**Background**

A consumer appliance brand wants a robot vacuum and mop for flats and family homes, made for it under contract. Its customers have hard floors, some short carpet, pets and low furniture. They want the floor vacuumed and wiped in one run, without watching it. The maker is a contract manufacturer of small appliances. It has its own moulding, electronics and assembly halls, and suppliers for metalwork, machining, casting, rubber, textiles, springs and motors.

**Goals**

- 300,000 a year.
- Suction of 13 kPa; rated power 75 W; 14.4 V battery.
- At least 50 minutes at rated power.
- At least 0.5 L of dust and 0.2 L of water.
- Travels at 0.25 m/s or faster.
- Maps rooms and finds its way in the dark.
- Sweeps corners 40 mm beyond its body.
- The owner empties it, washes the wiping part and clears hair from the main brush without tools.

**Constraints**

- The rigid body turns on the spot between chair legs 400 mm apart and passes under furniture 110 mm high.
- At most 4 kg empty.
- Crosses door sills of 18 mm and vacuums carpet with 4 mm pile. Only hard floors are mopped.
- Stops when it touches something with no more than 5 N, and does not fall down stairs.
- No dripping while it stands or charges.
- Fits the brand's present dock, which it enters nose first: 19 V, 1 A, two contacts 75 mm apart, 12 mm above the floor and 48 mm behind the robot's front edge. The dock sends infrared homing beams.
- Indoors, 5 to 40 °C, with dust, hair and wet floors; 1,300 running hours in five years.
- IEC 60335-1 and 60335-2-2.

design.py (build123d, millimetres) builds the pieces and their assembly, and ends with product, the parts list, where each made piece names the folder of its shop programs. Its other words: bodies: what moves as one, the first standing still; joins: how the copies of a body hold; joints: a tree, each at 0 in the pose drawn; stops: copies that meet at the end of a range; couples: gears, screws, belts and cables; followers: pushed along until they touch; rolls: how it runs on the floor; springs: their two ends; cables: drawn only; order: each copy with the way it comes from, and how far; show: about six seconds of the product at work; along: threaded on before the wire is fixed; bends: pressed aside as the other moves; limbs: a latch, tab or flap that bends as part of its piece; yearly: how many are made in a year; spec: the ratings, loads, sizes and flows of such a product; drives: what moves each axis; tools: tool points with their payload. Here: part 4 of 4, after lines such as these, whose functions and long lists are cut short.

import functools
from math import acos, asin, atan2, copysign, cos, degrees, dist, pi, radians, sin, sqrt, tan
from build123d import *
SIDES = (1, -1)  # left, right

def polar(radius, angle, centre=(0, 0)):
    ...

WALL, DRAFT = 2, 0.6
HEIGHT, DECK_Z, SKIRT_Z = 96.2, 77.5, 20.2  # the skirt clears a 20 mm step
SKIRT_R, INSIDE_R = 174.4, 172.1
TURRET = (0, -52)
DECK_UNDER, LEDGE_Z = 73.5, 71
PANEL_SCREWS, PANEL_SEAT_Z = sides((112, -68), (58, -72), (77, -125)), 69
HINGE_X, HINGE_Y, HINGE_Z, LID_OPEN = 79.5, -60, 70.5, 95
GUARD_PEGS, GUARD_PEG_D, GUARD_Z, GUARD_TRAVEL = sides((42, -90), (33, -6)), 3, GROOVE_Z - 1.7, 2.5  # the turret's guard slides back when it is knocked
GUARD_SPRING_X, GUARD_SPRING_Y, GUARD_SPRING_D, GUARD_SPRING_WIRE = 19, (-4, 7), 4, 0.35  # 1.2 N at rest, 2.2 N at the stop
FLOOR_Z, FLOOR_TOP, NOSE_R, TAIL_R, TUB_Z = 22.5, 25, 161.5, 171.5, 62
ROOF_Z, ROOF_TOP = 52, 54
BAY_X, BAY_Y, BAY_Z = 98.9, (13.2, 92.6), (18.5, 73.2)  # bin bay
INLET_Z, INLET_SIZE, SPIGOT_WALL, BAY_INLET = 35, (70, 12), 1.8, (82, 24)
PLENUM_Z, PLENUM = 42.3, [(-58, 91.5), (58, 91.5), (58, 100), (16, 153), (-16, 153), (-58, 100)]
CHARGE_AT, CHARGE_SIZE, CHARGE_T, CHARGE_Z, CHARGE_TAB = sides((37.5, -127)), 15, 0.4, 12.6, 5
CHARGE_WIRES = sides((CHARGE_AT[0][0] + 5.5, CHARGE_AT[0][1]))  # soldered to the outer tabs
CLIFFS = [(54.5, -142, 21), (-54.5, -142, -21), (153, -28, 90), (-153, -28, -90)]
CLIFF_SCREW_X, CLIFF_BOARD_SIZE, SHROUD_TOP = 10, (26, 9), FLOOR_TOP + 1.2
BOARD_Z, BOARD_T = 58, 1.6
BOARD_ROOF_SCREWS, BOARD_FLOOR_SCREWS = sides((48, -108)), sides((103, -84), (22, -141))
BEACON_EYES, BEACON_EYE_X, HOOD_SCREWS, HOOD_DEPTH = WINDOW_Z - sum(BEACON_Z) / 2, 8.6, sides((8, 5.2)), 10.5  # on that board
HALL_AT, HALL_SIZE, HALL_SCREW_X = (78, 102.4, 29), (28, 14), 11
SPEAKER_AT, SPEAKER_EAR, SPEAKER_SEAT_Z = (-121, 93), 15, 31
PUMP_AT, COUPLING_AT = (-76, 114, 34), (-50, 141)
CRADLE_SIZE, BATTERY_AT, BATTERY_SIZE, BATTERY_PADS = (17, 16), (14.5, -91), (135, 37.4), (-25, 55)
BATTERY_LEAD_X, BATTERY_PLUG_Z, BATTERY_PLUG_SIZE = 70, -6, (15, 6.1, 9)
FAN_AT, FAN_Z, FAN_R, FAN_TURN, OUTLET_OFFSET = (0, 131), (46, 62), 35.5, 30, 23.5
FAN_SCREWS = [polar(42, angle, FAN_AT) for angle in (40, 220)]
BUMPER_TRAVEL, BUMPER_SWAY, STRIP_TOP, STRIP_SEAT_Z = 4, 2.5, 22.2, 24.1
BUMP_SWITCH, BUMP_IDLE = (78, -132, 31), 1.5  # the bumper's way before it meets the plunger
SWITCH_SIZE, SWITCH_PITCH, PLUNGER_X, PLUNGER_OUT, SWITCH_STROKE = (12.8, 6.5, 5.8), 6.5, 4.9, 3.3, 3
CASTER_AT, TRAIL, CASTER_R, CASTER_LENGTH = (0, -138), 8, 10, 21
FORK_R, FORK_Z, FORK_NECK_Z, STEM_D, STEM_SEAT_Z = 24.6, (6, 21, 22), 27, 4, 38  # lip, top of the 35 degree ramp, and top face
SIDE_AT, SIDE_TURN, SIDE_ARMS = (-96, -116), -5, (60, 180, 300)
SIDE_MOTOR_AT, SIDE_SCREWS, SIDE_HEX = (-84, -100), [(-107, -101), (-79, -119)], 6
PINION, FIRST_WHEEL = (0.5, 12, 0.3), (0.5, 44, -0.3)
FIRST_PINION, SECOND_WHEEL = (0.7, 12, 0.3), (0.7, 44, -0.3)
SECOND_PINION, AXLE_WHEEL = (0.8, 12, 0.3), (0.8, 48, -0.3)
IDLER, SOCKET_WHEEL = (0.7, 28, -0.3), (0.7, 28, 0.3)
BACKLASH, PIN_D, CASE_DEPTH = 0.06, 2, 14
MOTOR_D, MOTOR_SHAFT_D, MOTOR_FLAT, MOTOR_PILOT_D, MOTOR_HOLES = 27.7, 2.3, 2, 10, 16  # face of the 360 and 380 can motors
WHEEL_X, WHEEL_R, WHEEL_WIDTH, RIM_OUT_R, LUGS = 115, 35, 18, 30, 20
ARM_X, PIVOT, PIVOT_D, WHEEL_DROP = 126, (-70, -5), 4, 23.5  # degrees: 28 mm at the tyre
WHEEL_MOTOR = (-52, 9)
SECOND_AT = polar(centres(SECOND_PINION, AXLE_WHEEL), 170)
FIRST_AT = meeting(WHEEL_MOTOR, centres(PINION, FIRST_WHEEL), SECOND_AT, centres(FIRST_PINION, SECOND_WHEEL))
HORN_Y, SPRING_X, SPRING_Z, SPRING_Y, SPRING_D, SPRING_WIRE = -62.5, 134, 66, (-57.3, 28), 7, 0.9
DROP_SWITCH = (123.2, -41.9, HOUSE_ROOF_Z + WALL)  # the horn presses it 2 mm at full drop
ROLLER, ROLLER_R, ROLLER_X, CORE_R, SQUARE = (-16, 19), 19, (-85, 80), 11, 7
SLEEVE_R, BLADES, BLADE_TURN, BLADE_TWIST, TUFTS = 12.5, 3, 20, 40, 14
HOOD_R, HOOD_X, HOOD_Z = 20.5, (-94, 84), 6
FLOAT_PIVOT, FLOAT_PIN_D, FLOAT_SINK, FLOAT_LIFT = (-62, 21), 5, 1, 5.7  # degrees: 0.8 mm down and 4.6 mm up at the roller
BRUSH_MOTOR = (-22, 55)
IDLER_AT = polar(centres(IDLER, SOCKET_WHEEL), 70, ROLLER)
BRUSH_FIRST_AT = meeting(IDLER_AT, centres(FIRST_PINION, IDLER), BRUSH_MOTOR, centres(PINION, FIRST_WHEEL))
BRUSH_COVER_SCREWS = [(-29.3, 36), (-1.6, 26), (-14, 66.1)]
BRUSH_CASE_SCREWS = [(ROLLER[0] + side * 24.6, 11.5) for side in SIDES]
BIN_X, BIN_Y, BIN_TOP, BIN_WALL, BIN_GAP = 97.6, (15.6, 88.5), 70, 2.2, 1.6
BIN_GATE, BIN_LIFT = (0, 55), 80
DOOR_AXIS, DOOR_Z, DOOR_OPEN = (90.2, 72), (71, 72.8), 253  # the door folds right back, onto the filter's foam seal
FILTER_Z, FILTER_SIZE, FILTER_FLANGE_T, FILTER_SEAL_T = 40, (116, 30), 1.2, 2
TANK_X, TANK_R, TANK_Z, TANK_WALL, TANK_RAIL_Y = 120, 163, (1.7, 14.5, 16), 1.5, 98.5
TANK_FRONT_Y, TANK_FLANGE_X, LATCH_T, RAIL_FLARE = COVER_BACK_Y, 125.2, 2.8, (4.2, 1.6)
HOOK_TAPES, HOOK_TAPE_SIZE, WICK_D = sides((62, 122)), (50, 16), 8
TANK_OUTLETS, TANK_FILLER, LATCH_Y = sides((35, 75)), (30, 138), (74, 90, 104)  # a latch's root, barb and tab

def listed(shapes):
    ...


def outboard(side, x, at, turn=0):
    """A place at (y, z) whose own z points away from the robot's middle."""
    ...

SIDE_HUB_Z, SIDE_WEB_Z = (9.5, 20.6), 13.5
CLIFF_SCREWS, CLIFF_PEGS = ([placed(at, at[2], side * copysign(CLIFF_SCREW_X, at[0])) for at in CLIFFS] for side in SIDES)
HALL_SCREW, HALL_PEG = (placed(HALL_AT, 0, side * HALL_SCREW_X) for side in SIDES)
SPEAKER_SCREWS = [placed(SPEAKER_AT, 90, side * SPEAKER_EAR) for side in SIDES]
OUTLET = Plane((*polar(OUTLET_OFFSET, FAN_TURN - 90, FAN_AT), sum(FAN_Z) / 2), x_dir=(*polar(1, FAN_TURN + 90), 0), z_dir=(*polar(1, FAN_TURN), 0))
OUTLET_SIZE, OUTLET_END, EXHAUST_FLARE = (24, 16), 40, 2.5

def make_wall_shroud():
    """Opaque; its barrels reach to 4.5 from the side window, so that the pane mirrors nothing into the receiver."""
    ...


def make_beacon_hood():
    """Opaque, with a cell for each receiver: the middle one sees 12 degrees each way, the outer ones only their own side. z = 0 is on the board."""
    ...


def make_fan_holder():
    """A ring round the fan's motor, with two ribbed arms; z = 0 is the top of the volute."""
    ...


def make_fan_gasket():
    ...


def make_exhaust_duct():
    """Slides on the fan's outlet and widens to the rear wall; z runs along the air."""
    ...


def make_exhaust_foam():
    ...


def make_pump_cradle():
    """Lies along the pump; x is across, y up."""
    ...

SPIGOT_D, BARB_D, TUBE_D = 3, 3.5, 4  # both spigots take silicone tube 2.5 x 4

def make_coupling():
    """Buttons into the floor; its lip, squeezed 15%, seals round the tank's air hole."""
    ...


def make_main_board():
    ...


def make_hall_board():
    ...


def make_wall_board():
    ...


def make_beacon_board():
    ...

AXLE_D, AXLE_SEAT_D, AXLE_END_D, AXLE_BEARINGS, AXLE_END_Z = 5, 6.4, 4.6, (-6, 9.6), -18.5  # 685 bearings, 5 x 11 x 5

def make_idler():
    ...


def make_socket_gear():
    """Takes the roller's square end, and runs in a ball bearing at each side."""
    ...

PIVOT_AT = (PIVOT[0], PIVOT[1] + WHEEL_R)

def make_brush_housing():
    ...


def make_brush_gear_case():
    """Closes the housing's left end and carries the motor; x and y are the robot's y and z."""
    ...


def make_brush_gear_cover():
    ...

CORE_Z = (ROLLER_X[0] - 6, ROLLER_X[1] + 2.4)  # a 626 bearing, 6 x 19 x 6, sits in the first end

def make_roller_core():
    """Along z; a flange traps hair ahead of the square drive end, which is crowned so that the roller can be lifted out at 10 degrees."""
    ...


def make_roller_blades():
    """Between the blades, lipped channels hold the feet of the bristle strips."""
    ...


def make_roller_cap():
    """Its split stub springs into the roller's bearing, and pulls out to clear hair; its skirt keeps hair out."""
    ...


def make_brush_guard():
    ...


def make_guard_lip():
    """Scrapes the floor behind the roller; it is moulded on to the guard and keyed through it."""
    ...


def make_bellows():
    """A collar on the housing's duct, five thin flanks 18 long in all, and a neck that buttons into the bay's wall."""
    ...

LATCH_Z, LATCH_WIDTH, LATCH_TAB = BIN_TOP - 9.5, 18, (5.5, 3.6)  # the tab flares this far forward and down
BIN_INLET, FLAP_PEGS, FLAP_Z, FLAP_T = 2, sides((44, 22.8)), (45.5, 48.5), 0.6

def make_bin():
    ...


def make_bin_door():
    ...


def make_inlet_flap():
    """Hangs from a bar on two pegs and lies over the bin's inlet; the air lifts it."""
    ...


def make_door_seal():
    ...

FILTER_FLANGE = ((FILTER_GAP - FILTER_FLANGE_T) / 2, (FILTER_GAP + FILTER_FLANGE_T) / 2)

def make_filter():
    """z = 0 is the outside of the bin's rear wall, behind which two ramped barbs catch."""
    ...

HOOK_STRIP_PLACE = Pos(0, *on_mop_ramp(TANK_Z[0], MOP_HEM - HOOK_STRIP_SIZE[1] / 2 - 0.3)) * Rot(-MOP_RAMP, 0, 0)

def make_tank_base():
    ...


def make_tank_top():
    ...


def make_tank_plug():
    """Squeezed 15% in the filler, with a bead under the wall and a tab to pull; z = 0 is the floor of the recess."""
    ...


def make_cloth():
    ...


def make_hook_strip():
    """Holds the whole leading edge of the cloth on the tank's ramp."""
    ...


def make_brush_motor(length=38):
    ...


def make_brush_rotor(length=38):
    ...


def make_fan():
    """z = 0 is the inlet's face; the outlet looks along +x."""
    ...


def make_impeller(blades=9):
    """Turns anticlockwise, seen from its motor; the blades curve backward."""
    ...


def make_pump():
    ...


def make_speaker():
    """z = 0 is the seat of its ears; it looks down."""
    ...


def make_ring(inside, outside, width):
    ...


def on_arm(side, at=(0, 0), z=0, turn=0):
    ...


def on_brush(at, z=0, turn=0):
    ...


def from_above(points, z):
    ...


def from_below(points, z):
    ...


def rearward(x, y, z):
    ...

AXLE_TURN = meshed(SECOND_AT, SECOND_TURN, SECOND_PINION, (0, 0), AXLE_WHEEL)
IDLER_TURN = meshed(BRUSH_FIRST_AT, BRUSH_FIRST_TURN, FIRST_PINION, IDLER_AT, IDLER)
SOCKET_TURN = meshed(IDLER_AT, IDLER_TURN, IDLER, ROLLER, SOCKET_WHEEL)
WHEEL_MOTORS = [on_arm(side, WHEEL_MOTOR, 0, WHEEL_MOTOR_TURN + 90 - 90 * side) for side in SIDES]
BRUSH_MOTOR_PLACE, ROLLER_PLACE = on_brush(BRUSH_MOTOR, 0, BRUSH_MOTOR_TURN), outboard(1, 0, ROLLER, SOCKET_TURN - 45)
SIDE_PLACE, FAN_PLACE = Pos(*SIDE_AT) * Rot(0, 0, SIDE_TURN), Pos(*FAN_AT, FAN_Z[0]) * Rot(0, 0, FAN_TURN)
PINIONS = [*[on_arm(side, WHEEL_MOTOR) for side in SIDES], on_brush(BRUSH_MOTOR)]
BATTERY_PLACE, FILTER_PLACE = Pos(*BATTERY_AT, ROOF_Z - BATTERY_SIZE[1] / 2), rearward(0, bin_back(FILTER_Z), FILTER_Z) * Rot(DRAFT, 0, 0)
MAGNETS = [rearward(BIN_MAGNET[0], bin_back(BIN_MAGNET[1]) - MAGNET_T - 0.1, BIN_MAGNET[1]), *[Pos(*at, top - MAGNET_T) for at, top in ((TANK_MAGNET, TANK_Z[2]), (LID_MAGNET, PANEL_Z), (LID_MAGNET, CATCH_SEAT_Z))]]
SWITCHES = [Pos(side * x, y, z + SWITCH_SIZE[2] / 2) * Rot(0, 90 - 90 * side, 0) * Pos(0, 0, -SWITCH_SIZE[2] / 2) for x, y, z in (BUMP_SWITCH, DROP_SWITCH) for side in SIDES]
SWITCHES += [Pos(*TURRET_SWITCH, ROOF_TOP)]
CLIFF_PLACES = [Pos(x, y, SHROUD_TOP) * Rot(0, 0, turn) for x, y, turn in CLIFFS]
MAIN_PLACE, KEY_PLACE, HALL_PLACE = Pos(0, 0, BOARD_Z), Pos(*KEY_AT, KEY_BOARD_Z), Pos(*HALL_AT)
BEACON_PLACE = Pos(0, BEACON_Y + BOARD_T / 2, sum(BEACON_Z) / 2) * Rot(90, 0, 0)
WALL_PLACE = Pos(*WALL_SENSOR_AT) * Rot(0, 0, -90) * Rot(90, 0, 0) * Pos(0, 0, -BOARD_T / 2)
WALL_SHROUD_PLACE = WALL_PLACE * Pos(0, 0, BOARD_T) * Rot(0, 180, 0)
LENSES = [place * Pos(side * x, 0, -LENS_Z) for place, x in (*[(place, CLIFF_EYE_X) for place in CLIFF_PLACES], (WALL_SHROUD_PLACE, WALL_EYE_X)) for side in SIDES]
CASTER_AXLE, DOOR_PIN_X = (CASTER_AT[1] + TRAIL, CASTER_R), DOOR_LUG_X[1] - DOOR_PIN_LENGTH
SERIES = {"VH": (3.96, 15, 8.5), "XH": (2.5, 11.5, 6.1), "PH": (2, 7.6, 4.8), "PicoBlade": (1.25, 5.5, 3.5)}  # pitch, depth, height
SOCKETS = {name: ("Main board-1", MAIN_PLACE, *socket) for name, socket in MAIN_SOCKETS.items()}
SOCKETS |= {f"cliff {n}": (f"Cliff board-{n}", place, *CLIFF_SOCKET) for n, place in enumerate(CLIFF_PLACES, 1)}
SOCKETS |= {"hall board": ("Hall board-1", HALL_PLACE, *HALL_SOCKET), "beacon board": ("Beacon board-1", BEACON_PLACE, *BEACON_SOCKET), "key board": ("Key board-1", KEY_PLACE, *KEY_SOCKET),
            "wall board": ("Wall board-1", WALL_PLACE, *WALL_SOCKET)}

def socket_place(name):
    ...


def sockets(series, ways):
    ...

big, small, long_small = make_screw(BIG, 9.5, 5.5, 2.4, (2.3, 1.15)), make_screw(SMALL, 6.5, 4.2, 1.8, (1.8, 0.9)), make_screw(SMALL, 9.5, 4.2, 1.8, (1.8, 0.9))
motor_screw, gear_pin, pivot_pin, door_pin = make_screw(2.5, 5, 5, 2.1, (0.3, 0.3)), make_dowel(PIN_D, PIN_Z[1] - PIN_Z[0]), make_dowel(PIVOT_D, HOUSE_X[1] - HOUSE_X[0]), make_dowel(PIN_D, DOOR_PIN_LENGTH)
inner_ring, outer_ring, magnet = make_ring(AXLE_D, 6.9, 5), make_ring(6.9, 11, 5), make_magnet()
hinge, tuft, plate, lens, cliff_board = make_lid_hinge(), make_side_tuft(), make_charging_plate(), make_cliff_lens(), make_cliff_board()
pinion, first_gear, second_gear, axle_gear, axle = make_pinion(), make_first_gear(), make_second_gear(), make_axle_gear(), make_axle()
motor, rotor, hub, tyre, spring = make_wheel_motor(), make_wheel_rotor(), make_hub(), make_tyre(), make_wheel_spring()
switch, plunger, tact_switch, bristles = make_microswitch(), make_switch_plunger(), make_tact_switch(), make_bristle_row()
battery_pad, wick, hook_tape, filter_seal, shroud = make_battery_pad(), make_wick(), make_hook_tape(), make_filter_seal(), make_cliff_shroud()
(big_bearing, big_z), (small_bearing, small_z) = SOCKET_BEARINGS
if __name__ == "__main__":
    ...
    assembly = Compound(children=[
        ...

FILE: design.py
        *[on_arm(side, turn=AXLE_TURN) * axle_gear for side in SIDES],  # Axle gear
        *[on_arm(side) * axle for side in SIDES],  # Axle
        *[on_arm(side, z=z) * inner_ring for side in SIDES for z in AXLE_BEARINGS],  # Axle bearing inner
        *[on_arm(side, z=z) * outer_ring for side in SIDES for z in AXLE_BEARINGS],  # Axle bearing outer
        *[outboard(side, WHEEL_X, (0, WHEEL_R)) * hub for side in SIDES],  # Hub
        *[outboard(side, WHEEL_X, (0, WHEEL_R)) * tyre for side in SIDES],  # Tyre

        Location() * make_brush_housing(),  # Brush housing-1
        on_brush((0, 0)) * make_brush_gear_case(),  # Brush gear case-1
        on_brush((0, 0)) * make_brush_gear_cover(),  # Brush gear cover-1
        *[on_brush(at, WALL) * small for at in BRUSH_CASE_SCREWS],  # Gear case screw
        *[on_brush(at, CASE_DEPTH + WALL) * long_small for at in BRUSH_COVER_SCREWS],  # Gear cover screw
        BRUSH_MOTOR_PLACE * make_brush_motor(),  # Brush motor-1
        PINIONS[2] * make_brush_rotor(),  # Brush rotor-1
        on_brush(IDLER_AT, 0, IDLER_TURN) * make_idler(),  # Idler-1

        on_brush(ROLLER, 0, SOCKET_TURN) * make_socket_gear(),  # Socket gear-1
        on_brush(ROLLER, big_z) * make_ring(*big_bearing[:2], big_bearing[3]),  # Socket bearing inner-1
        on_brush(ROLLER, big_z) * make_ring(*big_bearing[1:]),  # Socket bearing outer-1
        on_brush(ROLLER, small_z) * make_ring(*small_bearing[:2], small_bearing[3]),  # Tail bearing inner-1
        on_brush(ROLLER, small_z) * make_ring(*small_bearing[1:]),  # Tail bearing outer-1
        ROLLER_PLACE * make_roller_core(),  # Roller core-1
        ROLLER_PLACE * make_roller_blades(),  # Roller blades-1
        *[ROLLER_PLACE * Rot(0, 0, BLADE_TURN + 360 * (k + 0.5) / BLADES) * bristles for k in range(BLADES)],  # Bristle row
        outboard(1, CORE_Z[0], ROLLER) * make_ring(6, 10.2, 6),  # Roller bearing inner-1
        outboard(1, CORE_Z[0], ROLLER) * make_ring(10.2, 19, 6),  # Roller bearing outer-1
        outboard(1, 0, ROLLER) * make_roller_cap(),  # Roller cap-1
        Location() * make_brush_guard(),  # Brush guard-1
        Location() * make_guard_lip(),  # Guard lip-1
        Location() * make_bellows(),  # Bellows-1

        Location() * make_bin(),  # Bin-1
        Location() * make_bin_door(),  # Bin door-1
        Location() * make_inlet_flap(),  # Inlet flap-1
        *[outboard(side, DOOR_PIN_X, DOOR_AXIS) * door_pin for side in SIDES],  # Door pin
        Pos(0, 0, DOOR_Z[0] - 1.5) * make_door_seal(),  # Door seal-1
        FILTER_PLACE * make_filter(),  # Filter-1
        *[FILTER_PLACE * Pos(0, 0, z) * filter_seal for z in (FILTER_FLANGE[0] - FILTER_SEAL_T, FILTER_FLANGE[1])],  # Filter seal
        *[place * magnet for place in MAGNETS],  # Magnet

        Pos(*FAN_AT, PLENUM_Z + WALL) * make_fan_gasket(),  # Fan gasket-1
        FAN_PLACE * make_fan(),  # Fan-1
        FAN_PLACE * make_impeller(),  # Impeller-1
        Pos(*FAN_AT, FAN_Z[1]) * make_fan_holder(),  # Fan holder-1
        *[place * big for place in from_above(FAN_SCREWS, FAN_Z[1] + WALL)],  # Fan screw
        OUTLET.location * make_exhaust_duct(),  # Exhaust duct-1
        OUTLET.location * Pos(0, 0, OUTLET_END + 8) * make_exhaust_foam(),  # Exhaust foam-1

        Location() * make_tank_base(),  # Tank base-1
        Location() * make_tank_top(),  # Tank top-1
        Pos(*TANK_FILLER, TANK_Z[2] - 2.8) * make_tank_plug(),  # Tank plug-1
        *[place * wick for place in from_above(TANK_OUTLETS, TANK_Z[0] - 0.2)],  # Wick
        *[place * hook_tape for place in from_above(HOOK_TAPES, TANK_Z[0])],  # Hook tape
        HOOK_STRIP_PLACE * make_hook_strip(),  # Hook strip-1
        Location() * make_cloth(),  # Cloth-1
        Pos(*COUPLING_AT) * make_coupling(),  # Coupling-1
        rearward(*PUMP_AT) * make_pump(),  # Pump-1
        rearward(*PUMP_AT) * make_pump_cradle(),  # Pump cradle-1

        MAIN_PLACE * make_main_board(),  # Main board-1
        *[place * big for place in from_above(BOARD_FLOOR_SCREWS, BOARD_Z + BOARD_T)],  # Post screw
        *[place * small for place in from_above(BOARD_ROOF_SCREWS, BOARD_Z + BOARD_T)],  # Board screw
        BEACON_PLACE * make_beacon_board(),  # Beacon board-1
        BEACON_PLACE * Pos(0, 0, BOARD_T) * make_beacon_hood(),  # Beacon hood-1
        *[BEACON_PLACE * place * small for place in from_below(HOOD_SCREWS, 0)],  # Hood screw
        WALL_PLACE * make_wall_board(),  # Wall board-1
        WALL_SHROUD_PLACE * make_wall_shroud(),  # Wall shroud-1
        WALL_PLACE * Rot(180, 0, 0) * small,  # Shroud screw-1
        HALL_PLACE * make_hall_board(),  # Hall board-1
        Pos(*HALL_SCREW, HALL_AT[2] + BOARD_T) * small,  # Hall screw-1
        *[place * shroud for place in CLIFF_PLACES],  # Cliff shroud
        *[place * lens for place in LENSES],  # Cliff lens
        *[place * cliff_board for place in CLIFF_PLACES],  # Cliff board
        *[place * small for place in from_above(CLIFF_SCREWS, SHROUD_TOP + BOARD_T)],  # Cliff screw
        Pos(*SPEAKER_AT, SPEAKER_SEAT_Z) * make_speaker(),  # Speaker-1
        *[place * small for place in from_above(SPEAKER_SCREWS, SPEAKER_SEAT_Z + 1.2)],  # Speaker screw
        *sockets("VH", 3),  # Socket VH3
        *sockets("XH", 6),  # Socket XH6
        *sockets("PH", 2),  # Socket PH2
        *sockets("PH", 4),  # Socket PH4
        *sockets("PH", 6),  # Socket PH6
        *sockets("PH", 8),  # Socket PH8
        *sockets("PicoBlade", 4),  # Socket PicoBlade4
        *sockets("PicoBlade", 6),  # Socket PicoBlade6
        *sockets("PicoBlade", 10),  # Socket PicoBlade10
    ])


# The product
X, Y, Z = [1, 0, 0], [0, 1, 0], [0, 0, 1]
UP, DOWN, FRONT, REAR, LEFT, RIGHT = Z, [0, 0, -1], [0, -1, 0], Y, X, [-1, 0, 0]
GRAPHITE, BLACK, GREY, NATURAL = "#303032 plastic", "#19191b plastic", "#77797c plastic", "#eeeae0 plastic"
WIRES, SIGNALS = ("red rubber", "black rubber"), ("white rubber", "grey rubber")
HANDS = {"left": (1, 1), "right": (-1, 2)}  # the side, and the number of its copies
WHEEL_RATIOS = (-AXLE_WHEEL[1] / SECOND_PINION[1], -SECOND_WHEEL[1] / FIRST_PINION[1], -FIRST_WHEEL[1] / PINION[1])  # 53.8 : 1
BRUSH_RATIOS = (-SOCKET_WHEEL[1] / IDLER[1], -IDLER[1] / FIRST_PINION[1], -FIRST_WHEEL[1] / PINION[1])  # 8.6 : 1


def copies(name, last, first=1):
    return [f"{name}-{n}" for n in range(first, last + 1)]


def share(name, each, n):
    """The nth lot of copies."""
    return copies(name, each * n, each * (n - 1) + 1)


def socket_copy(name):
    kind = SOCKETS[name][2:4]
    return f"Socket {kind[0]}{kind[1]}-{[other for other, socket in SOCKETS.items() if socket[2:4] == kind].index(name) + 1}"


def made(material, finish, *names, **words):
    return {name: {"folder": name.lower().replace(" ", "_"), "material": material, "finish": finish, **words} for name in names}


def bought(what, *names, **words):
    return {name: {"bought": what, **words} for name in names}


def tapped(d, pitch, points, z0, z1):
    return [{"male": False, "d": d, "pitch": pitch, "from": [*at, z0], "to": [*at, z1]} for at in points]


MOTOR_THREADS = tapped(2.5, 0.45, [(0, side * MOTOR_HOLES / 2) for side in SIDES], 0, -4)
WHEEL_MOTOR_NAME, BRUSH_MOTOR_NAME = "DC motor RS-360 12 V 4 W, D-cut shaft, with Hall encoder", "DC motor RS-385 14.4 V 12 W, D-cut shaft"
SIDE_MOTOR_NAME, LIDAR_NAME = "geared DC motor 12 V 2 W, 45:1", "360 degree triangulation lidar 5 V 2 W with belt drive motor"
FAN_NAME, SWITCH_NAME = "brushless suction motor 14.4 V 42 W 13 kPa, with impeller, volute and driver", "long-stroke plunger microswitch 30 V 0.1 A, 0.3 N, trips at 0.8 of 3 mm"

PIECES = {
    **made("PC-ABS V0", BLACK, "Chassis", "Duct cover", "Bottom cover"),
    **made("ABS", GRAPHITE, "Upper shell", "Front panel", "Lid", "Bumper"),
    **made("ABS", BLACK, "Bumper strip", "Left wheel cover", "Right wheel cover", "Hub", "Brush housing", "Roller core", "Fan holder", "Exhaust duct", "Cliff shroud", "Wall shroud", "Beacon hood"),
    **made("ABS", GREY, "Brush guard"),
    **made("ABS", "clear", "Bin", "Bin door", "Tank base", "Tank top"),
    **made("PC-ABS", GRAPHITE, "Lidar guard"),
    **made("PC", "#08080a plastic", "Window", "Side window", "Cliff lens"),
    **made("PC", GRAPHITE, "Key strip"),
    **made("PA6-GF30", BLACK, "Lid hinge", "Left arm case", "Left arm cover", "Right arm case", "Right arm cover", "Brush gear case", "Brush gear cover"),
    **made("acetal (POM)", NATURAL, "First gear", "Axle gear", "Socket gear"),
    **made("acetal (POM)", BLACK, "Caster fork", "Roller cap"),
    **made("PA6", NATURAL, "Second gear", "Idler"),
    **made("PA6", BLACK, "Caster roller"),
    **made("TPU", GRAPHITE, "Side brush"),
    **made("TPE", "black rubber", "Tyre"),
    **made("TPE", "grey rubber", "Roller blades", "Guard lip"),
    **made("silicone", "grey rubber", "Key pad", "Bellows", "Coupling", "Tank plug", "Pump cradle", "Inlet flap"),
    **made("rubber EPDM", "black rubber", "Fan gasket"),
    **made("foam", "dark grey foam", "Door seal", "Filter seal", "Battery pad", "Exhaust foam"),
    **made("felt", "white felt", "Felt ring", "Wick"),
    **made("fabric", "grey fabric", "Cloth"),
    **made("brass C360", "brass", "Pinion"),
    **made("brass C260", "nickel", "Charging plate", set=True),
    **made("cold-heading steel C10C", "blackened steel", "Axle"),
    **made("cold-heading steel C10C", "zinc steel", "Caster stem"),
    **made("stainless spring steel 301", "stainless steel", "Bumper spring", flexible=True),
    **made("spring steel", "steel", "Wheel spring", "Guard spring"),
    **bought("TAPPING 2.9x9.5", "Cover screw", "Tower screw", "Lidar screw", "Gearmotor screw", "Module screw", "Fan screw", "Post screw"),
    **bought("TAPPING 2.2x6.5", "Panel screw", "Hinge screw", "Key screw", "Strip screw", "Spring screw", "Gear case screw", "Board screw", "Hall screw", "Cliff screw", "Speaker screw", "Hood screw", "Shroud screw"),
    **bought("TAPPING 2.2x9.5", "Arm screw", "Gear cover screw"),
    # Both machine screws are bought with a locking patch
    **bought("ISO7045 M2.5x5", "Motor screw"),
    **bought("ISO7045 M3x8", "Side brush screw"),
    **bought("ISO2338 2x16", "Gear pin"),
    **bought("ISO2338 2x26", "Caster axle"),
    **bought("ISO2338 4x45", "Pivot pin"),
    **bought("pin 2 x 16, knurled at one end", "Door pin", material="stainless steel 304", finish="stainless steel", grams=0.4),
    **bought("DIN6799 3.2", "Caster clip"),
    **bought("MAGNET 8x3", "Magnet"),
    **bought("BEARING 685", "Axle bearing inner", "Axle bearing outer"),
    **bought("BEARING 626", "Roller bearing inner", "Roller bearing outer"),
    **bought("BEARING 6801", "Socket bearing inner", "Socket bearing outer"),
    **bought("BEARING 683", "Tail bearing inner", "Tail bearing outer"),
    **bought(WHEEL_MOTOR_NAME, "Wheel motor", material="steel", finish="zinc steel", grams=66, threads=MOTOR_THREADS),
    **bought(WHEEL_MOTOR_NAME, "Wheel rotor", material="steel", finish="steel", grams=4),
    **bought(BRUSH_MOTOR_NAME, "Brush motor", material="steel", finish="zinc steel", grams=86, threads=MOTOR_THREADS),
    **bought(BRUSH_MOTOR_NAME, "Brush rotor", material="steel", finish="steel", grams=2),
    **bought(SIDE_MOTOR_NAME, "Side gearmotor", material="steel", finish=BLACK, grams=60),
    **bought(SIDE_MOTOR_NAME, "Side shaft", material="steel", finish="steel", grams=5, threads=tapped(3, 0.5, [(0, 0)], SIDE_WEB_Z, SIDE_WEB_Z + 8)),
    **bought(LIDAR_NAME, "Lidar", material="ABS", finish=BLACK, grams=125),
    **bought(LIDAR_NAME, "Lidar head", material="ABS", finish="#0c0c0e plastic", grams=50),
    **bought(FAN_NAME, "Fan", material="PBT-GF30", finish=BLACK, grams=155),
    **bought(FAN_NAME, "Impeller", material="PBT-GF30", finish=NATURAL, grams=20),
    **bought(SWITCH_NAME, "Microswitch", material="PBT-GF30", finish=BLACK, grams=0.5),
    **bought(SWITCH_NAME, "Switch plunger", material="acetal (POM)", finish=NATURAL, grams=0.1),
    **bought("tact switch 6 x 6 x 4.3, 12 V 50 mA", "Key switch", material="PA6", finish=BLACK, grams=0.3),
    **bought("Li-ion pack 4S2P 18650, 14.4 V 5200 mAh, with protection board, thermistor and socket", "Battery", material="steel", finish="#2d62b0 plastic", grams=415),
    **bought("diaphragm air pump 5 V 0.5 W", "Pump", material="steel", finish="zinc steel", grams=14),
    **bought("speaker 23 mm, 8 ohm 1 W", "Speaker", material="steel", finish=BLACK, grams=7),
    **bought("HEPA filter cartridge E11 with nylon hair mesh, 116 x 30", "Filter", material="ABS", finish="white plastic", grams=16),
    **bought("tuft of 0.15 mm nylon bristles", "Side tuft", material="PA6", finish=GREY, grams=0.3, flexible=True),
    **bought("nylon bristle strip, 165 long", "Bristle row", material="PA6", finish=GREY, grams=2, flexible=True),
    **bought("self-adhesive hook tape 16 x 50", "Hook tape", material="fabric", finish="white fabric", grams=0.4),
    **bought("self-adhesive hook tape 12 x 228", "Hook strip", material="fabric", finish="white fabric", grams=1.4),
    **made("FR4", "green", "Main board", "Key board", "Beacon board", "Hall board", "Wall board", "Cliff board"),
    **{f"Socket {series}{ways}": {"bought": f"{series} connector, {ways} ways, side-entry socket and keyed plug", "material": "PA6", "finish": "white plastic", "grams": round(0.08 * ways * SERIES[series][0], 1)} for _, _, series, ways, _, _ in SOCKETS.values()},
}

SHROUDS, HOOKS = [*copies("Cliff shroud", len(CLIFFS)), "Wall shroud-1"], [*copies("Hook tape", 2), "Hook strip-1"]
BODIES = {"frame": ["Chassis-1"]}
JOINTS, COUPLES, FOLLOWERS, STOPS, SPRINGS, DRIVES = [], [], [], [], [], []
JOINS = [
    ["Duct cover-1", "Chassis-1", "weld"], ["Window-1", "Bumper-1", "weld"], ["Side window-1", "Bumper-1", "weld"], ["Tank top-1", "Tank base-1", "weld"],
    ["Caster stem-1", "Caster fork-1", "press"], ["Caster axle-1", "Caster fork-1", "snap"], ["Caster clip-1", "Caster stem-1", "snap"],
    ["Pinion-3", "Brush rotor-1", "glue"], ["Roller bearing outer-1", "Roller core-1", "press"], ["Roller bearing inner-1", "Roller cap-1", "press"],
    ["Socket bearing outer-1", "Brush gear case-1", "press"], ["Tail bearing outer-1", "Brush gear cover-1", "press"], ["Inlet flap-1", "Bin-1", "press"],
    ["Roller blades-1", "Roller core-1", "overmould"], ["Brush guard-1", "Brush housing-1", "snap"], ["Guard lip-1", "Brush guard-1", "overmould"],
    ["Bellows-1", "Chassis-1", "snap"], ["Fan gasket-1", "Chassis-1", "glue"], ["Felt ring-1", "Chassis-1", "glue"], ["Coupling-1", "Chassis-1", "snap"],
    ["Pump cradle-1", "Chassis-1", "press"], ["Pump-1", "Pump cradle-1", "press"], ["Exhaust duct-1", "Fan-1", "press"], ["Exhaust foam-1", "Exhaust duct-1", "press"],
    ["Door seal-1", "Bin door-1", "glue"], ["Filter-1", "Bin-1", "snap"], ["Tank plug-1", "Tank top-1", "press"],
    *[[copy, "Filter-1", "glue"] for copy in copies("Filter seal", 2)],
    *[[copy, seat, "glue"] for copy, seat in zip(copies("Magnet", 4), ("Bin-1", "Tank top-1", "Lid-1", "Upper shell-1"))],
    *[[copy, "Chassis-1", "stake"] for copy in copies("Charging plate", 2)],  # their tabs are folded over
    *[[copy, "Bottom cover-1", "glue"] for copy in copies("Battery pad", 2)],
    *[["Side brush-1", copy, "overmould"] for copy in copies("Side tuft", 3)],
    *[[copy, "Roller blades-1", "snap"] for copy in copies("Bristle row", BLADES)],
    *[[lens, shroud, "weld"] for n, shroud in enumerate(SHROUDS, 1) for lens in share("Cliff lens", 2, n)],
    *[[copy, half, "press"] for copy in share("Gear pin", 2, 3) for half in ("Brush gear case-1", "Brush gear cover-1")],
    *[[copy, "Bin-1", "press"] for copy in copies("Door pin", 2)],
    *[[copy, "Tank base-1", "press"] for copy in copies("Wick", 2)],
    *[join for copy in HOOKS for join in ([copy, "Tank base-1", "glue"], ["Cloth-1", copy, "sew"])],  # the cloth clings to the hooks, and peels off for washing
    *[[copy, "Chassis-1", "snap"] for copy in (*copies("Microswitch", 2), "Microswitch-5")],
    *[[copy, "Key board-1", "solder"] for copy in copies("Key switch", 2)],
    *[[socket_copy(name), socket[0], "solder"] for name, socket in SOCKETS.items()],
]


def joint(name, on, at, axis, members, kind="hinge", **words):
    """A body, and the joint of the same name that carries it."""
    BODIES[name] = members
    JOINTS.append({"name": name, "type": kind, "on": on, "moves": name, "at": list(at), "axis": axis, **words})


def gear_train(on, x, drive, driver, stages, ratios):
    """Each stage: its name, its place in (y, z), and its copies, of which the first has the teeth."""
    for (name, at, members), ratio in zip(stages, ratios):
        joint(name, on, (x, *at), X, members)
        COUPLES.append({"follows": name, "drive": drive, "ratio": ratio, "between": [members[0], driver]})
        drive, driver = name, members[0]


def switch_plunger(name, n, pressed_by):
    """The nth microswitch; its own spring returns the plunger."""
    joint(name, "frame", [round(v, 2) for v in (SWITCHES[n - 1] * Pos(PLUNGER_X, -SWITCH_SIZE[1] / 2, SWITCH_SIZE[2] / 2)).position], Y, [f"Switch plunger-{n}"], "slide", range=[0, SWITCH_STROKE])
    FOLLOWERS.append({"joint": name, "between": [f"Switch plunger-{n}", pressed_by], "toward": -1})


def put(what, way=None, travel=40, **words):
    return {"put": listed(what), **({"from": way, "travel": travel} if way else {}), **words}


def group(name, *steps):
    return {"group": name, "steps": list(steps)}


def with_sockets(board, way=UP, *more):
    return group(board, put(board), put([socket_copy(name) for name, socket in SOCKETS.items() if socket[0] == board], way, 10), *more)


def wheel_module(hand):
    """Lists the module's joints, and gives the steps that build it."""
    (side, n), arm, wheel = HANDS[hand], f"{hand} arm", f"{hand} wheel"
    case, cover, house = (f"{hand.title()} {piece}-1" for piece in ("arm case", "arm cover", "wheel cover"))
    inner, outer, pins = share("Axle bearing inner", 2, n), share("Axle bearing outer", 2, n), share("Gear pin", 2, n)
    lifted, out, inward = lambda at: (at[0], at[1] + WHEEL_R), [side, 0, 0], [-side, 0, 0]
    joint(arm, "frame", (side * ARM_X, *PIVOT_AT), RIGHT, [case, cover, f"Wheel motor-{n}", *outer, *pins, *share("Motor screw", 2, n), *share("Arm screw", 4, n)], range=[0, WHEEL_DROP], lifted=True)
    joint(wheel, arm, (side * WHEEL_X, 0, WHEEL_R), X, [f"Tyre-{n}", f"Hub-{n}", f"Axle-{n}", f"Axle gear-{n}", *inner])
    gear_train(arm, side * (ARM_X + CASE_DEPTH / 2), wheel, f"Axle gear-{n}", [(f"{hand} second gear", lifted(SECOND_AT), [f"Second gear-{n}"]), (f"{hand} first gear", lifted(FIRST_AT), [f"First gear-{n}"]), (f"{hand} rotor", lifted(WHEEL_MOTOR), [f"Pinion-{n}", f"Wheel rotor-{n}"])], WHEEL_RATIOS)
    DRIVES.append({"joint": wheel, "by": [f"Wheel motor-{n}", f"Wheel rotor-{n}"], "rated": 0.15, "peak": 0.5, "speed": 480})
    STOPS.extend({"joint": arm, "at": at, "between": [case, house]} for at in (0, WHEEL_DROP))
    SPRINGS.append({"copy": f"Wheel spring-{n}", "from": [arm, [side * SPRING_X, SPRING_Y[0], SPRING_Z]], "to": ["frame", [side * SPRING_X, SPRING_Y[1], SPRING_Z]]})
    switch_plunger(f"{hand} drop switch", n + 2, case)
    pressed = [(f"Axle gear-{n}", f"Axle-{n}"), (f"Hub-{n}", f"Axle-{n}"), (outer[0], case), (outer[1], cover), *[(pin, half) for pin in pins for half in (case, cover)]]
    JOINS.extend([*[[*pair, "press"] for pair in pressed], [f"Pinion-{n}", f"Wheel rotor-{n}", "glue"], [f"Microswitch-{n + 2}", house, "snap"], [f"Tyre-{n}", f"Hub-{n}", "overmould"]])
    return group(
        f"{hand} module", put(case), put([inner[0], outer[0]], out, 30), put(pins, out, 25),
        group(f"{hand} motor", put([f"Wheel motor-{n}", f"Wheel rotor-{n}"]), put(f"Pinion-{n}", out, 20)), put(f"@{hand} motor", inward), put(share("Motor screw", 2, n), out, 25),
        group(f"{hand} axle", put(f"Axle-{n}"), put(f"Axle gear-{n}", out, 20)), put(f"@{hand} axle", out),
        # The hub is pressed on while an anvil still backs the axle's bare outer end, so that no force passes the balls
        group(f"{hand} tyre", put(f"Hub-{n}"), put(f"Tyre-{n}", inward, 25)), put(f"@{hand} tyre", inward, 45),
        put(f"First gear-{n}", out, 20), put(f"Second gear-{n}", out, 20),
        group(f"{hand} cover", put(cover), put([inner[1], outer[1]], inward, 15)), put(f"@{hand} cover", out, 20), put(share("Arm screw", 4, n), out, 20),
        put(house, UP, 60), put(f"Pivot pin-{n}", out, 50), put(f"Wheel spring-{n}", UP, 20), put([f"Microswitch-{n + 2}", f"Switch plunger-{n + 2}"], UP, 15))


WHEEL_MODULES = [wheel_module(hand) for hand in HANDS]
# The brush module rides on the floor by its own weight
joint("brush float", "frame", (0, *FLOAT_PIVOT), X, ["Brush housing-1", "Brush gear case-1", "Brush gear cover-1", "Brush motor-1", "Brush guard-1", "Guard lip-1", "Roller cap-1", "Roller bearing inner-1", "Socket bearing outer-1", "Tail bearing outer-1", *share("Gear pin", 2, 3), *share("Motor screw", 2, 3), *copies("Gear case screw", 2), *copies("Gear cover screw", 3)], range=[-FLOAT_SINK, FLOAT_LIFT], holds_by="load", lifted=True)
joint("roller", "brush float", (0, *ROLLER), X, ["Roller core-1", "Roller blades-1", "Roller bearing outer-1", "Socket gear-1", "Socket bearing inner-1", "Tail bearing inner-1", *copies("Bristle row", BLADES)])
gear_train("brush float", HOOD_X[1] + CASE_DEPTH / 2, "roller", "Socket gear-1", [("idler", IDLER_AT, ["Idler-1"]), ("brush first gear", BRUSH_FIRST_AT, ["First gear-3"]), ("brush rotor", BRUSH_MOTOR, ["Pinion-3", "Brush rotor-1"])], BRUSH_RATIOS)
joint("side brush", "frame", (*SIDE_AT, FLOOR_Z), Z, ["Side brush-1", "Side shaft-1", "Side brush screw-1", *copies("Side tuft", 3)])
joint("lidar", "frame", (*TURRET, LEDGE_Z), Z, ["Lidar head-1"])
joint("fan", "frame", (*FAN_AT, FAN_Z[1]), Z, ["Impeller-1"])
joint("caster", "frame", (*CASTER_AT, FORK_NECK_Z), Z, ["Caster fork-1", "Caster stem-1", "Caster clip-1", "Caster axle-1"])
joint("caster roller", "caster", (0, *CASTER_AXLE), X, ["Caster roller-1"])
joint("bumper", "frame", (0, -INSIDE_R, FLOOR_Z), Y, ["Bumper-1", "Window-1", "Side window-1", "Bumper strip-1", *copies("Strip screw", 6)], "slide", range=[0, BUMPER_TRAVEL])
for hand, (_, n) in HANDS.items():
    switch_plunger(f"{hand} bump switch", n, "Bumper-1")
joint("turret", "frame", (*TURRET, GUARD_Z), Y, ["Lidar guard-1"], "slide", range=[0, GUARD_TRAVEL])
switch_plunger("turret switch", 5, "Lidar guard-1")
SPRINGS.append({"copy": "Guard spring-1", **{end: [body, [GUARD_SPRING_X, y, ROOF_TOP + GUARD_SPRING_D / 2]] for end, body, y in zip(("from", "to"), ("turret", "frame"), GUARD_SPRING_Y)}})
joint("lid", "frame", (0, HINGE_Y, HINGE_Z), X, ["Lid-1", "Magnet-3", *copies("Lid hinge", 2), *copies("Hinge screw", 4)], range=[0, LID_OPEN], holds_by="hand")
joint("bin", "frame", (0, 50, BIN_TOP), Z, ["Bin-1", "Inlet flap-1", "Filter-1", *copies("Filter seal", 2), "Magnet-1", *copies("Door pin", 2)], "slide", range=[0, BIN_LIFT], comes_out=True, holds_by="hand", after={"lid": LID_OPEN})
joint("bin door", "bin", (0, *DOOR_AXIS), RIGHT, ["Bin door-1", "Door seal-1"], range=[0, DOOR_OPEN], holds_by="hand", after={"lid": LID_OPEN, "bin": BIN_LIFT, "door latch": 6})
joint("tank", "frame", (0, LATCH_Y[1], TANK_Z[1]), Y, ["Tank top-1", "Tank base-1", "Tank plug-1", "Magnet-2", "Cloth-1", *copies("Wick", 2), *HOOKS], "slide", range=[0, 130], comes_out=True, after={"left latch": 4.5, "right latch": 4.5})
STOPS += [{"joint": "brush float", "at": -FLOAT_SINK, "between": ["Brush housing-1", "Bottom cover-1"]}, {"joint": "brush float", "at": FLOAT_LIFT, "between": ["Brush housing-1", "Chassis-1"]},
          {"joint": "bumper", "at": 0, "between": ["Bumper strip-1", "Chassis-1"]}, {"joint": "bumper", "at": BUMPER_TRAVEL, "between": ["Bumper-1", "Chassis-1"]},
          *[{"joint": "turret", "at": at, "between": ["Lidar guard-1", "Chassis-1"]} for at in (0, GUARD_TRAVEL)],
          {"joint": "lid", "at": 0, "between": ["Lid-1", "Upper shell-1"]}, *[{"joint": "lid", "at": LID_OPEN, "between": [copy, "Front panel-1"]} for copy in copies("Lid hinge", 2)],
          {"joint": "bin door", "at": DOOR_OPEN, "between": ["Bin door-1", "Filter seal-2"]}]
DRIVES += [{"joint": "roller", "by": ["Brush motor-1", "Brush rotor-1"], "rated": 0.06, "peak": 0.13, "speed": 7200},
           {"joint": "side brush", "by": ["Side gearmotor-1", "Side shaft-1"], "rated": 0.03, "peak": 0.1, "speed": 1080},
           {"joint": "lidar", "by": ["Lidar-1", "Lidar head-1"], "rated": 0.004, "peak": 0.012, "speed": 1800},
           {"joint": "fan", "by": ["Fan-1", "Impeller-1"], "rated": 0.007, "peak": 0.012, "speed": 264000}]
LIMBS = [
    {"name": "door latch", "of": "Bin door-1", "box": [[-LATCH_WIDTH, BIN_Y[0] - 3 - LATCH_TAB[0], LATCH_Z - 4 - LATCH_TAB[1]], [LATCH_WIDTH, BIN_Y[0], DOOR_Z[0] - 0.5]], "at": [0, BIN_Y[0] - 0.85, DOOR_Z[0] - 0.5], "axis": RIGHT, "range": [0, 6], "after": {"lid": LID_OPEN, "bin": 60}},
    {"name": "inlet flap", "of": "Inlet flap-1", "box": [[-INLET_SIZE[0], BIN_Y[0], BAY_Z[0]], [INLET_SIZE[0], 40, FLAP_Z[0] - 0.5]], "at": [0, 20.7, FLAP_Z[0] - 0.5], "axis": X, "range": [0, 55]},
    *[{"name": f"{hand} latch", "of": "Tank top-1", "box": [[min(side * x for x in (TANK_X + 1, TANK_X + 8)), LATCH_Y[0] + 0.5, TANK_Z[1] - 1], [max(side * x for x in (TANK_X + 1, TANK_X + 8)), LATCH_Y[2] + 1, TANK_Z[2] + 5]],
       "at": [side * (TANK_FLANGE_X - LATCH_T / 2), LATCH_Y[0] + 0.5, TANK_Z[1]], "axis": [0, 0, side], "range": [0, 4.5]} for hand, (side, _) in HANDS.items()],
]

ORDER = [
    *WHEEL_MODULES,
    group("caster", put("Caster fork-1"), put("Caster stem-1", DOWN), group("caster roller", put("Caster roller-1"), put("Caster axle-1", LEFT, 35)), put("@caster roller", DOWN, 25)),
    group("brush motor", put(["Brush motor-1", "Brush rotor-1"]), put("Pinion-3", LEFT, 20)),
    group("brush gearbox", put("Brush gear case-1"), put(["Socket bearing inner-1", "Socket bearing outer-1"], LEFT, 20), put(share("Gear pin", 2, 3), LEFT, 25), put("@brush motor", RIGHT, 20), put(share("Motor screw", 2, 3), LEFT, 25),
          put("First gear-3", LEFT, 20), put("Socket gear-1", LEFT, 20), put("Idler-1", LEFT, 20),
          group("brush gear cover", put("Brush gear cover-1"), put(["Tail bearing inner-1", "Tail bearing outer-1"], RIGHT, 10)), put("@brush gear cover", LEFT, 20), put(copies("Gear cover screw", 3), LEFT, 20)),
    group("brush module", put("Brush housing-1"), put("@brush gearbox", LEFT, 50), put(copies("Gear case screw", 2), LEFT, 25)),
    # The bristle strips are threaded into their twisted channels
    group("roller", put("Roller core-1"), put("Roller blades-1", RIGHT, 180), put(copies("Bristle row", BLADES), in_place="threaded"), put(["Roller bearing inner-1", "Roller bearing outer-1"], RIGHT, 15), put("Roller cap-1", RIGHT, 15)),
    group("brush guard", put("Brush guard-1"), put("Guard lip-1", DOWN, 10)),
    group("fan", put(["Fan-1", "Impeller-1"]), group("exhaust", put("Exhaust duct-1"), put("Exhaust foam-1", [*polar(1, FAN_TURN), 0], 60)), put("@exhaust", [*polar(1, FAN_TURN), 0], 20)),
    group("pump", put("Pump cradle-1"), put("Pump-1", REAR)),
    *[with_sockets(board) for board in ("Main board-1", "Hall board-1", *copies("Cliff board", 4))],
    *[group(shroud, put(shroud), put(share("Cliff lens", 2, n), DOWN if n <= len(CLIFFS) else RIGHT, 10)) for n, shroud in enumerate(SHROUDS, 1)],
    with_sockets("Beacon board-1", FRONT, put("Beacon hood-1", FRONT, 15), put(copies("Hood screw", 2), REAR, 15)),
    with_sockets("Wall board-1", RIGHT, put("@Wall shroud-1", RIGHT, 15), put("Shroud screw-1", LEFT, 15)),
    group("keys", put("Key board-1"), put([socket_copy("key board"), *copies("Key switch", 2)], UP, 10)),
    group("lid", put("Lid-1"), put([*copies("Lid hinge", 2), "Magnet-3"], DOWN, 20), put(copies("Hinge screw", 4), DOWN, 20)),
    group("top", put("Upper shell-1"), put("Magnet-4", UP, 15), put("@lid", UP), put("Key pad-1", UP, 15), put("Key strip-1", UP, 15), put("Front panel-1", UP, 20), put(copies("Panel screw", len(PANEL_SCREWS)), DOWN, 20), put("@keys", DOWN, 20), put(copies("Key screw", 2), DOWN, 20)),
    group("bumper", put("Bumper-1"), put("Window-1", REAR, 20), put("Side window-1", LEFT, 20)),
    group("bottom", put("Bottom cover-1"), put(copies("Battery pad", 2), UP, 20)),
    group("side brush", put(copies("Side tuft", 3)), put("Side brush-1", UP, 20)),
    group("bin", put("Bin-1"), put("Magnet-1", REAR, 10), put("Inlet flap-1", UP, 50), group("filter", put("Filter-1"), put("Filter seal-1", FRONT, 15), put("Filter seal-2", REAR, 10)), put("@filter", REAR, 20),
          group("door", put("Bin door-1"), put("Door seal-1", DOWN, 20)), put("@door", UP, 20), put("Door pin-1", LEFT, 25), put("Door pin-2", RIGHT, 25)),
    group("tank", put("Tank base-1"), put("Tank top-1", UP, 15), put(["Tank plug-1", "Magnet-2"], UP, 15), put([*copies("Wick", 2), *HOOKS], DOWN, 15), put("Cloth-1", DOWN, 15)),
    # The chassis upside down
    put("Chassis-1"), put(["Duct cover-1", "Coupling-1", "Felt ring-1", *copies("Charging plate", 2)], DOWN, 25), put("@caster", DOWN),
    # The chassis upright
    put("Caster clip-1", RIGHT, 12), *[put(f"@{piece}", UP, 60) for piece in (*copies("Cliff shroud", 4), *copies("Cliff board", 4))], put(copies("Cliff screw", 4), UP, 60),
    *[put([f"Microswitch-{n}", f"Switch plunger-{n}"], UP, 50) for n in (1, 2, 5)], put("Bumper spring-1", UP, 50), put(copies("Spring screw", 2), UP, 50),
    put("@left module", UP, 80), put("@right module", UP, 80), put(copies("Module screw", 6), UP, 50),
    put(["Side gearmotor-1", "Side shaft-1"], UP, 70), put(copies("Gearmotor screw", 2), UP, 50),
    put("@brush module", DOWN, 70), put("Bellows-1", path=[[0, 25, 0], [0, 0, 60]]),

    put("@Hall board-1", UP, 50), put("Hall screw-1", UP, 50), put(["Speaker-1", "Fan gasket-1"], UP, 50), put(copies("Speaker screw", 2), UP, 50), put("@pump", UP, 50),
    put("@fan", UP), put("Fan holder-1", UP, 20), put(copies("Fan screw", 2), UP, 25),
    put("@Beacon board-1", UP), put("@Wall board-1", UP), put("@Main board-1", UP, 25), put([*copies("Post screw", 4), *copies("Board screw", 2)], UP, 25),
    put(["Lidar-1", "Lidar head-1"], UP, 25), put(copies("Lidar screw", 4), UP), put("Guard spring-1", UP), put("Lidar guard-1", UP),
    put("@bin", UP, 60), put("@top", UP, 80), put("@bumper", FRONT, 180),
    # Upside down again
    put(copies("Tower screw", 8), DOWN, 70), put("Bumper strip-1", DOWN, 30), put(copies("Strip screw", 6), DOWN, 30),
    put("Battery-1", DOWN, 50), put("@bottom", DOWN, 30), put(copies("Cover screw", 8), DOWN, 35),
    put("@roller", path=[[-6, 0, 0], [0, 0, -45]]), put("@brush guard", DOWN, 25), put("@side brush", DOWN, 25), put("Side brush screw-1", DOWN, 25), put("@tank", REAR, 140),
]


def plug(name):
    """Where a lead leaves its plug, and which way."""
    start, ahead = ((socket_place(name) * Pos(0, -out, SERIES[SOCKETS[name][2]][2] / 2)).position for out in (2, 3))
    return "frame", start, ahead - start


def terminal(place, at, way, body="frame"):
    start, ahead = ((place * Pos(point)).position for point in (Vector(at), Vector(at) + Vector(way)))
    return body, start, ahead - start


def run(start, points, end, side=1):
    """The points of a cable between two terminals, each with its direction; those of a left and a right cable are the left one's."""
    line = [start[1], *(Vector(side * x, y, z) for x, y, z in points), end[1]]
    between = [("frame", b, (b - a).normalized() * (c - b).length + (c - b).normalized() * (b - a).length) for a, b, c in zip(line, line[1:], line[2:])]
    return [(body, at, way.normalized()) for body, at, way in (start, *between, (end[0], end[1], -end[2]))]


def core(d, finish, through):
    return {"d": d, "finish": finish, "through": [[body, [round(v, 2) for v in at], [round(v, 3) for v in way]] for body, at, way in through]}


def lead(d, start, points, ends, side=1, finishes=WIRES):
    """Two cores side by side, to one plug or to a terminal each."""
    ends, cores = listed(ends), ([], [])
    (body, first, way), last = ends[0], ends[-1][1]
    aside = start[2].cross(Vector(Z))
    for on, at, ahead in run(start, points, (body, (first + last) / 2, way), side):
        aside = (aside - ahead * aside.dot(ahead)).normalized()
        for through, sign in zip(cores, SIDES):
            through.append((on, at + aside * sign * d / 2, ahead))
    if len(ends) == 2:
        for through, at in zip(cores, sorted((first, last), key=lambda at: -at.dot(aside))):
            through[-1] = (body, at, -way)
    return [core(d, finish, through) for finish, through in zip(finishes, cores)]


def leads_of(hand):
    (side, n), sensors, wheel = HANDS[hand], plug(f"{hand} sensors"), plug(f"{hand} wheel")
    switch = lambda x, y, z: [terminal(Pos(side * (x + pin), y, z), (0, SWITCH_SIZE[1] / 2 + 1.5, 3.6), Z) for pin in (0, 5)]
    return [
        *lead(1.1, wheel, [(93, -67, 63), (98, -52, 67), (97, -41, 66.5), (91, -38.5, 60)], terminal(WHEEL_MOTORS[n - 1], (0, 12.2, -36.6), Y, f"{hand} arm"), side),
        *lead(0.8, wheel, [(94, -68, 62.5), (103, -52, 65), (111, -40.4, 70.5), (119, -37.2, 71.3)], switch(*DROP_SWITCH), side, SIGNALS),
        *lead(0.8, sensors, [(75.5, -129.5, 57)], switch(*BUMP_SWITCH), side, SIGNALS),
        *lead(0.8, sensors, [(73, -131, 58), (68, -142, 47), (60, -154, 34)], plug(f"cliff {n}"), side, SIGNALS),
        *lead(0.8, sensors, [(81, -130.5, 58.5), (100, -126, 55), (132, -98, 52), (151, -72, 46), (158.5, -48, 43), (162.5, -32, 40.5), (164.1, -28, 34)], plug(f"cliff {n + 2}"), side, SIGNALS),
    ]


# Supply. The dock's 19 V, 1 A comes by the charging plates and the dock lead to a MAX1873 charger (0.87 A, 16.8 V), and wakes and feeds the logic even with a flat pack.
# VBAT, 14.4 V: from the pack by the battery lead (16 AWG, 10 A contacts) and a 10 A fuse; 5.2 A running, 9.2 A with every motor at its limit.
# VMOT, 14.4 V: VBAT through an 8 milliohm switch that the controller opens on the power key, a dropped wheel or a jam, and that falls open if it resets; the robot has no stop button.
#   Fan, 2.9 A, 5 A as it starts: its own driver, by the fan lead (two 3 A contacts each for supply and return, speed in, speed out).
#   Wheel motors, 0.3 A, limited to 1.5 A: a DRV8870 each, by the wheel leads, which also carry the encoders and the wheel-drop switches.
#   Brush motor, 0.8 A, limited to 1.8 A: a DRV8870, by the brush lead.   Side brush motor, 0.15 A: a MOSFET and a 0.2 A resetting fuse, by its lead.
#   The controller reads the current of both brushes, and stops a jammed one.
# LOGIC, by a diode each: from the dock, and from the pack through a switch that the power key closes and the controller holds; switched off, the robot draws 15 microamps.
# 5 V, 1.5 A, by a step-down converter: lidar (lidar lead, with the turret's switch), pump (MOSFET) and speaker (amplifier) by the pump lead, navigation module.
# 3.3 V, 0.3 A, by a regulator: controller, gyroscope and Wi-Fi; cliff boards, wall board and bumper switches by the sensor leads;
#   Hall board, beacon board and key board by a lead each.
CABLES = [
    *lead(2.2, plug("battery"), [(69.3, -66.5, 61), (69.3, -59.5, 53), (70, -50.5, 39), (70, -53.5, 29.5)], terminal(BATTERY_PLACE, (BATTERY_LEAD_X - BATTERY_AT[0], BATTERY_SIZE[1] / 2 + BATTERY_PLUG_SIZE[2], BATTERY_PLUG_Z), Y)),
    *[core(1.4, finish, run(plug("dock"), points, terminal(Pos(*at, CHARGE_Z), (0, 0, WALL + CHARGE_T), Z))) for at, points, finish in
      zip(CHARGE_WIRES, ([(47.5, -151, 54.5), (45, -139.5, 40), (43, -127.5, 28.5)], [(44, -153, 54), (30, -139.5, 45), (19, -130.5, 47), (-26, -129, 43), (-42.5, -127, 28)]), WIRES)],
    *lead(1.3, plug("brush"), [(58.5, -55.5, 61.5), (47.5, -49, 68), (35.5, -39.5, 68), (34.5, -34, 62)], terminal(BRUSH_MOTOR_PLACE, (-10, 0, -42), DOWN, "brush float")),
    *lead(1, plug("side brush"), [(-101.5, -122, 56), (-101, -117.5, 47)], terminal(Pos(*SIDE_MOTOR_AT, 47), (*polar(12.2, 220), 0), (*polar(1, 220), 0))),
    *lead(1, plug("lidar"), [(-54, -67.5, 61)], terminal(Pos(*TURRET, 60), (*polar(35.5, 205), 0), (*polar(1, 190), 0))),
    *lead(0.8, plug("lidar"), [(-64, -62, 62.5), (-63, -35, 62.5), (-50, -5, 63), (-38, 7.5, 65.5), (-29, 7.7, 64)], [terminal(SWITCHES[4], (pin, SWITCH_SIZE[1] / 2 + 1.5, 3.6), Z) for pin in (0, 5)], finishes=SIGNALS),
    *lead(1.8, plug("fan"), [(110.5, -118.5, 63), (123, -108, 63.5), (139, -79, 64.5), (143, -55, 65), (143, 10, 65), (141, 32, 65.5), (130, 49, 61), (113, 60.5, 45), (113, 70, 43), (109.5, 88, 49), (97, 100, 60), (70, 104, 68), (32, 112, 69)], terminal(FAN_PLACE, (14, -13, 23), FRONT)),
    *lead(0.8, plug("hall"), [(91, -128.5, 61.5), (106, -125, 61.5), (122, -111, 61.5), (143, -79, 64.5), (146, -55, 65), (146, 10, 65), (143, 33, 65.5), (129, 50, 57), (115, 61, 41), (113, 70, 38), (109, 90, 38), (95, 103, 39), (88, 116.5, 36.5), (81, 117, 33.5)], plug("hall board"), finishes=SIGNALS),
    *[cable for x, z, points, end in [(143, 43, [(-109, 90, 44), (-98, 99, 45), (-85.5, 100, 49)], terminal(Pos(*PUMP_AT), (0, -13, 6), Z)), (146, 39, [(-115.5, 84, 44)], terminal(Pos(*SPEAKER_AT, SPEAKER_SEAT_Z), (0, 0, 4), Z))]
      for cable in lead(1, plug("pump"), [(-117.5, -110.5, 63), (-140, -79, 64.5), (-x, -55, 65), (-x, 10, 65), (2 - x, 33, 65.5), (-130, 50, z + 18), (-115, 61, z + 2), (-113, 70, z), *points], end)],
    *lead(0.8, plug("beacon"), [(-44, -152, 62), (-35, -155.5, 63.4)], plug("beacon board"), finishes=SIGNALS),
    *lead(0.8, plug("keys"), [(20, -91, 62.5), (13.5, -95, 66), (21, -102.5, 67), (42, -102, 68), (63, -103, 68.5), (68, -109.5, 68.5), (60, -114, 68.5), (36, -107, 69.5), (8, -102.5, 69)], plug("key board"), finishes=SIGNALS),  # a loop lets the top be lifted
    *lead(0.8, plug("right sensors"), [(-81, -131, 59), (-101, -127, 57), (-133, -99, 56), (-151, -68, 55.5)], plug("wall board"), finishes=SIGNALS),
    *leads_of("left"), *leads_of("right"),
    core(TUBE_D, "clear", run(terminal(Pos(*PUMP_AT), (0, 22, 0), Y), [(-74, 145, 39), (-67.5, 148, 47), (-58, 145.5, 49), (-51.5, 142, 42)], terminal(Pos(*COUPLING_AT, 31), (0, 0, 0), Z))),  # air tube to the tank
]

product = {
    "name": "Robot vacuum and mop",
    "yearly": 300000,
    "pieces": PIECES,
    "bodies": BODIES,
    "joins": JOINS,
    "joints": JOINTS,
    "stops": STOPS,
    "couples": COUPLES,
    "springs": SPRINGS,
    "limbs": LIMBS,
    "followers": FOLLOWERS,
    "bends": [["Bumper spring-1", "Bumper-1"], ["Bellows-1", "Brush housing-1"]],
    "drives": DRIVES,
    "tools": [{"on": "Bin-1", "at": [0, 50, 45], "payload_kg": 0.15}, {"on": "Tank top-1", "at": [0, 95, 9], "payload_kg": 0.23}],
    "rolls": {"along": FRONT, "wheels": [["left wheel", "Tyre-1"], ["right wheel", "Tyre-2"], ["caster roller", "Caster roller-1"]]},
    "cables": CABLES,
    "order": ORDER,
    "show": [
        {"move": {"roll": 300, "lidar": 720, "side brush": 720, "roller": 1080, "fan": 1800}, "seconds": 2.25, "steady": True},
        {"move": {"bumper": BUMPER_TRAVEL}, "seconds": 0.25},
        {"move": {"bumper": 0, "roll": 220, "lidar": 960, "side brush": 960, "roller": 1440}, "seconds": 0.75, "steady": True},
        {"move": {"lid": LID_OPEN}, "seconds": 1},
        {"move": {"bin": 60}, "seconds": 0.75},
    ],
    "spec": {"grams": 3290, "size": [350, None, HEIGHT], "volts": 14.4, "watts": 75,
             "flows": [{"of": "air", "bar": 0.13, "in": [0, 4, INLET_Z], "out": [0, 70, FILTER_Z], "open": {"inlet flap": 55}, "bore": 10}]},
}
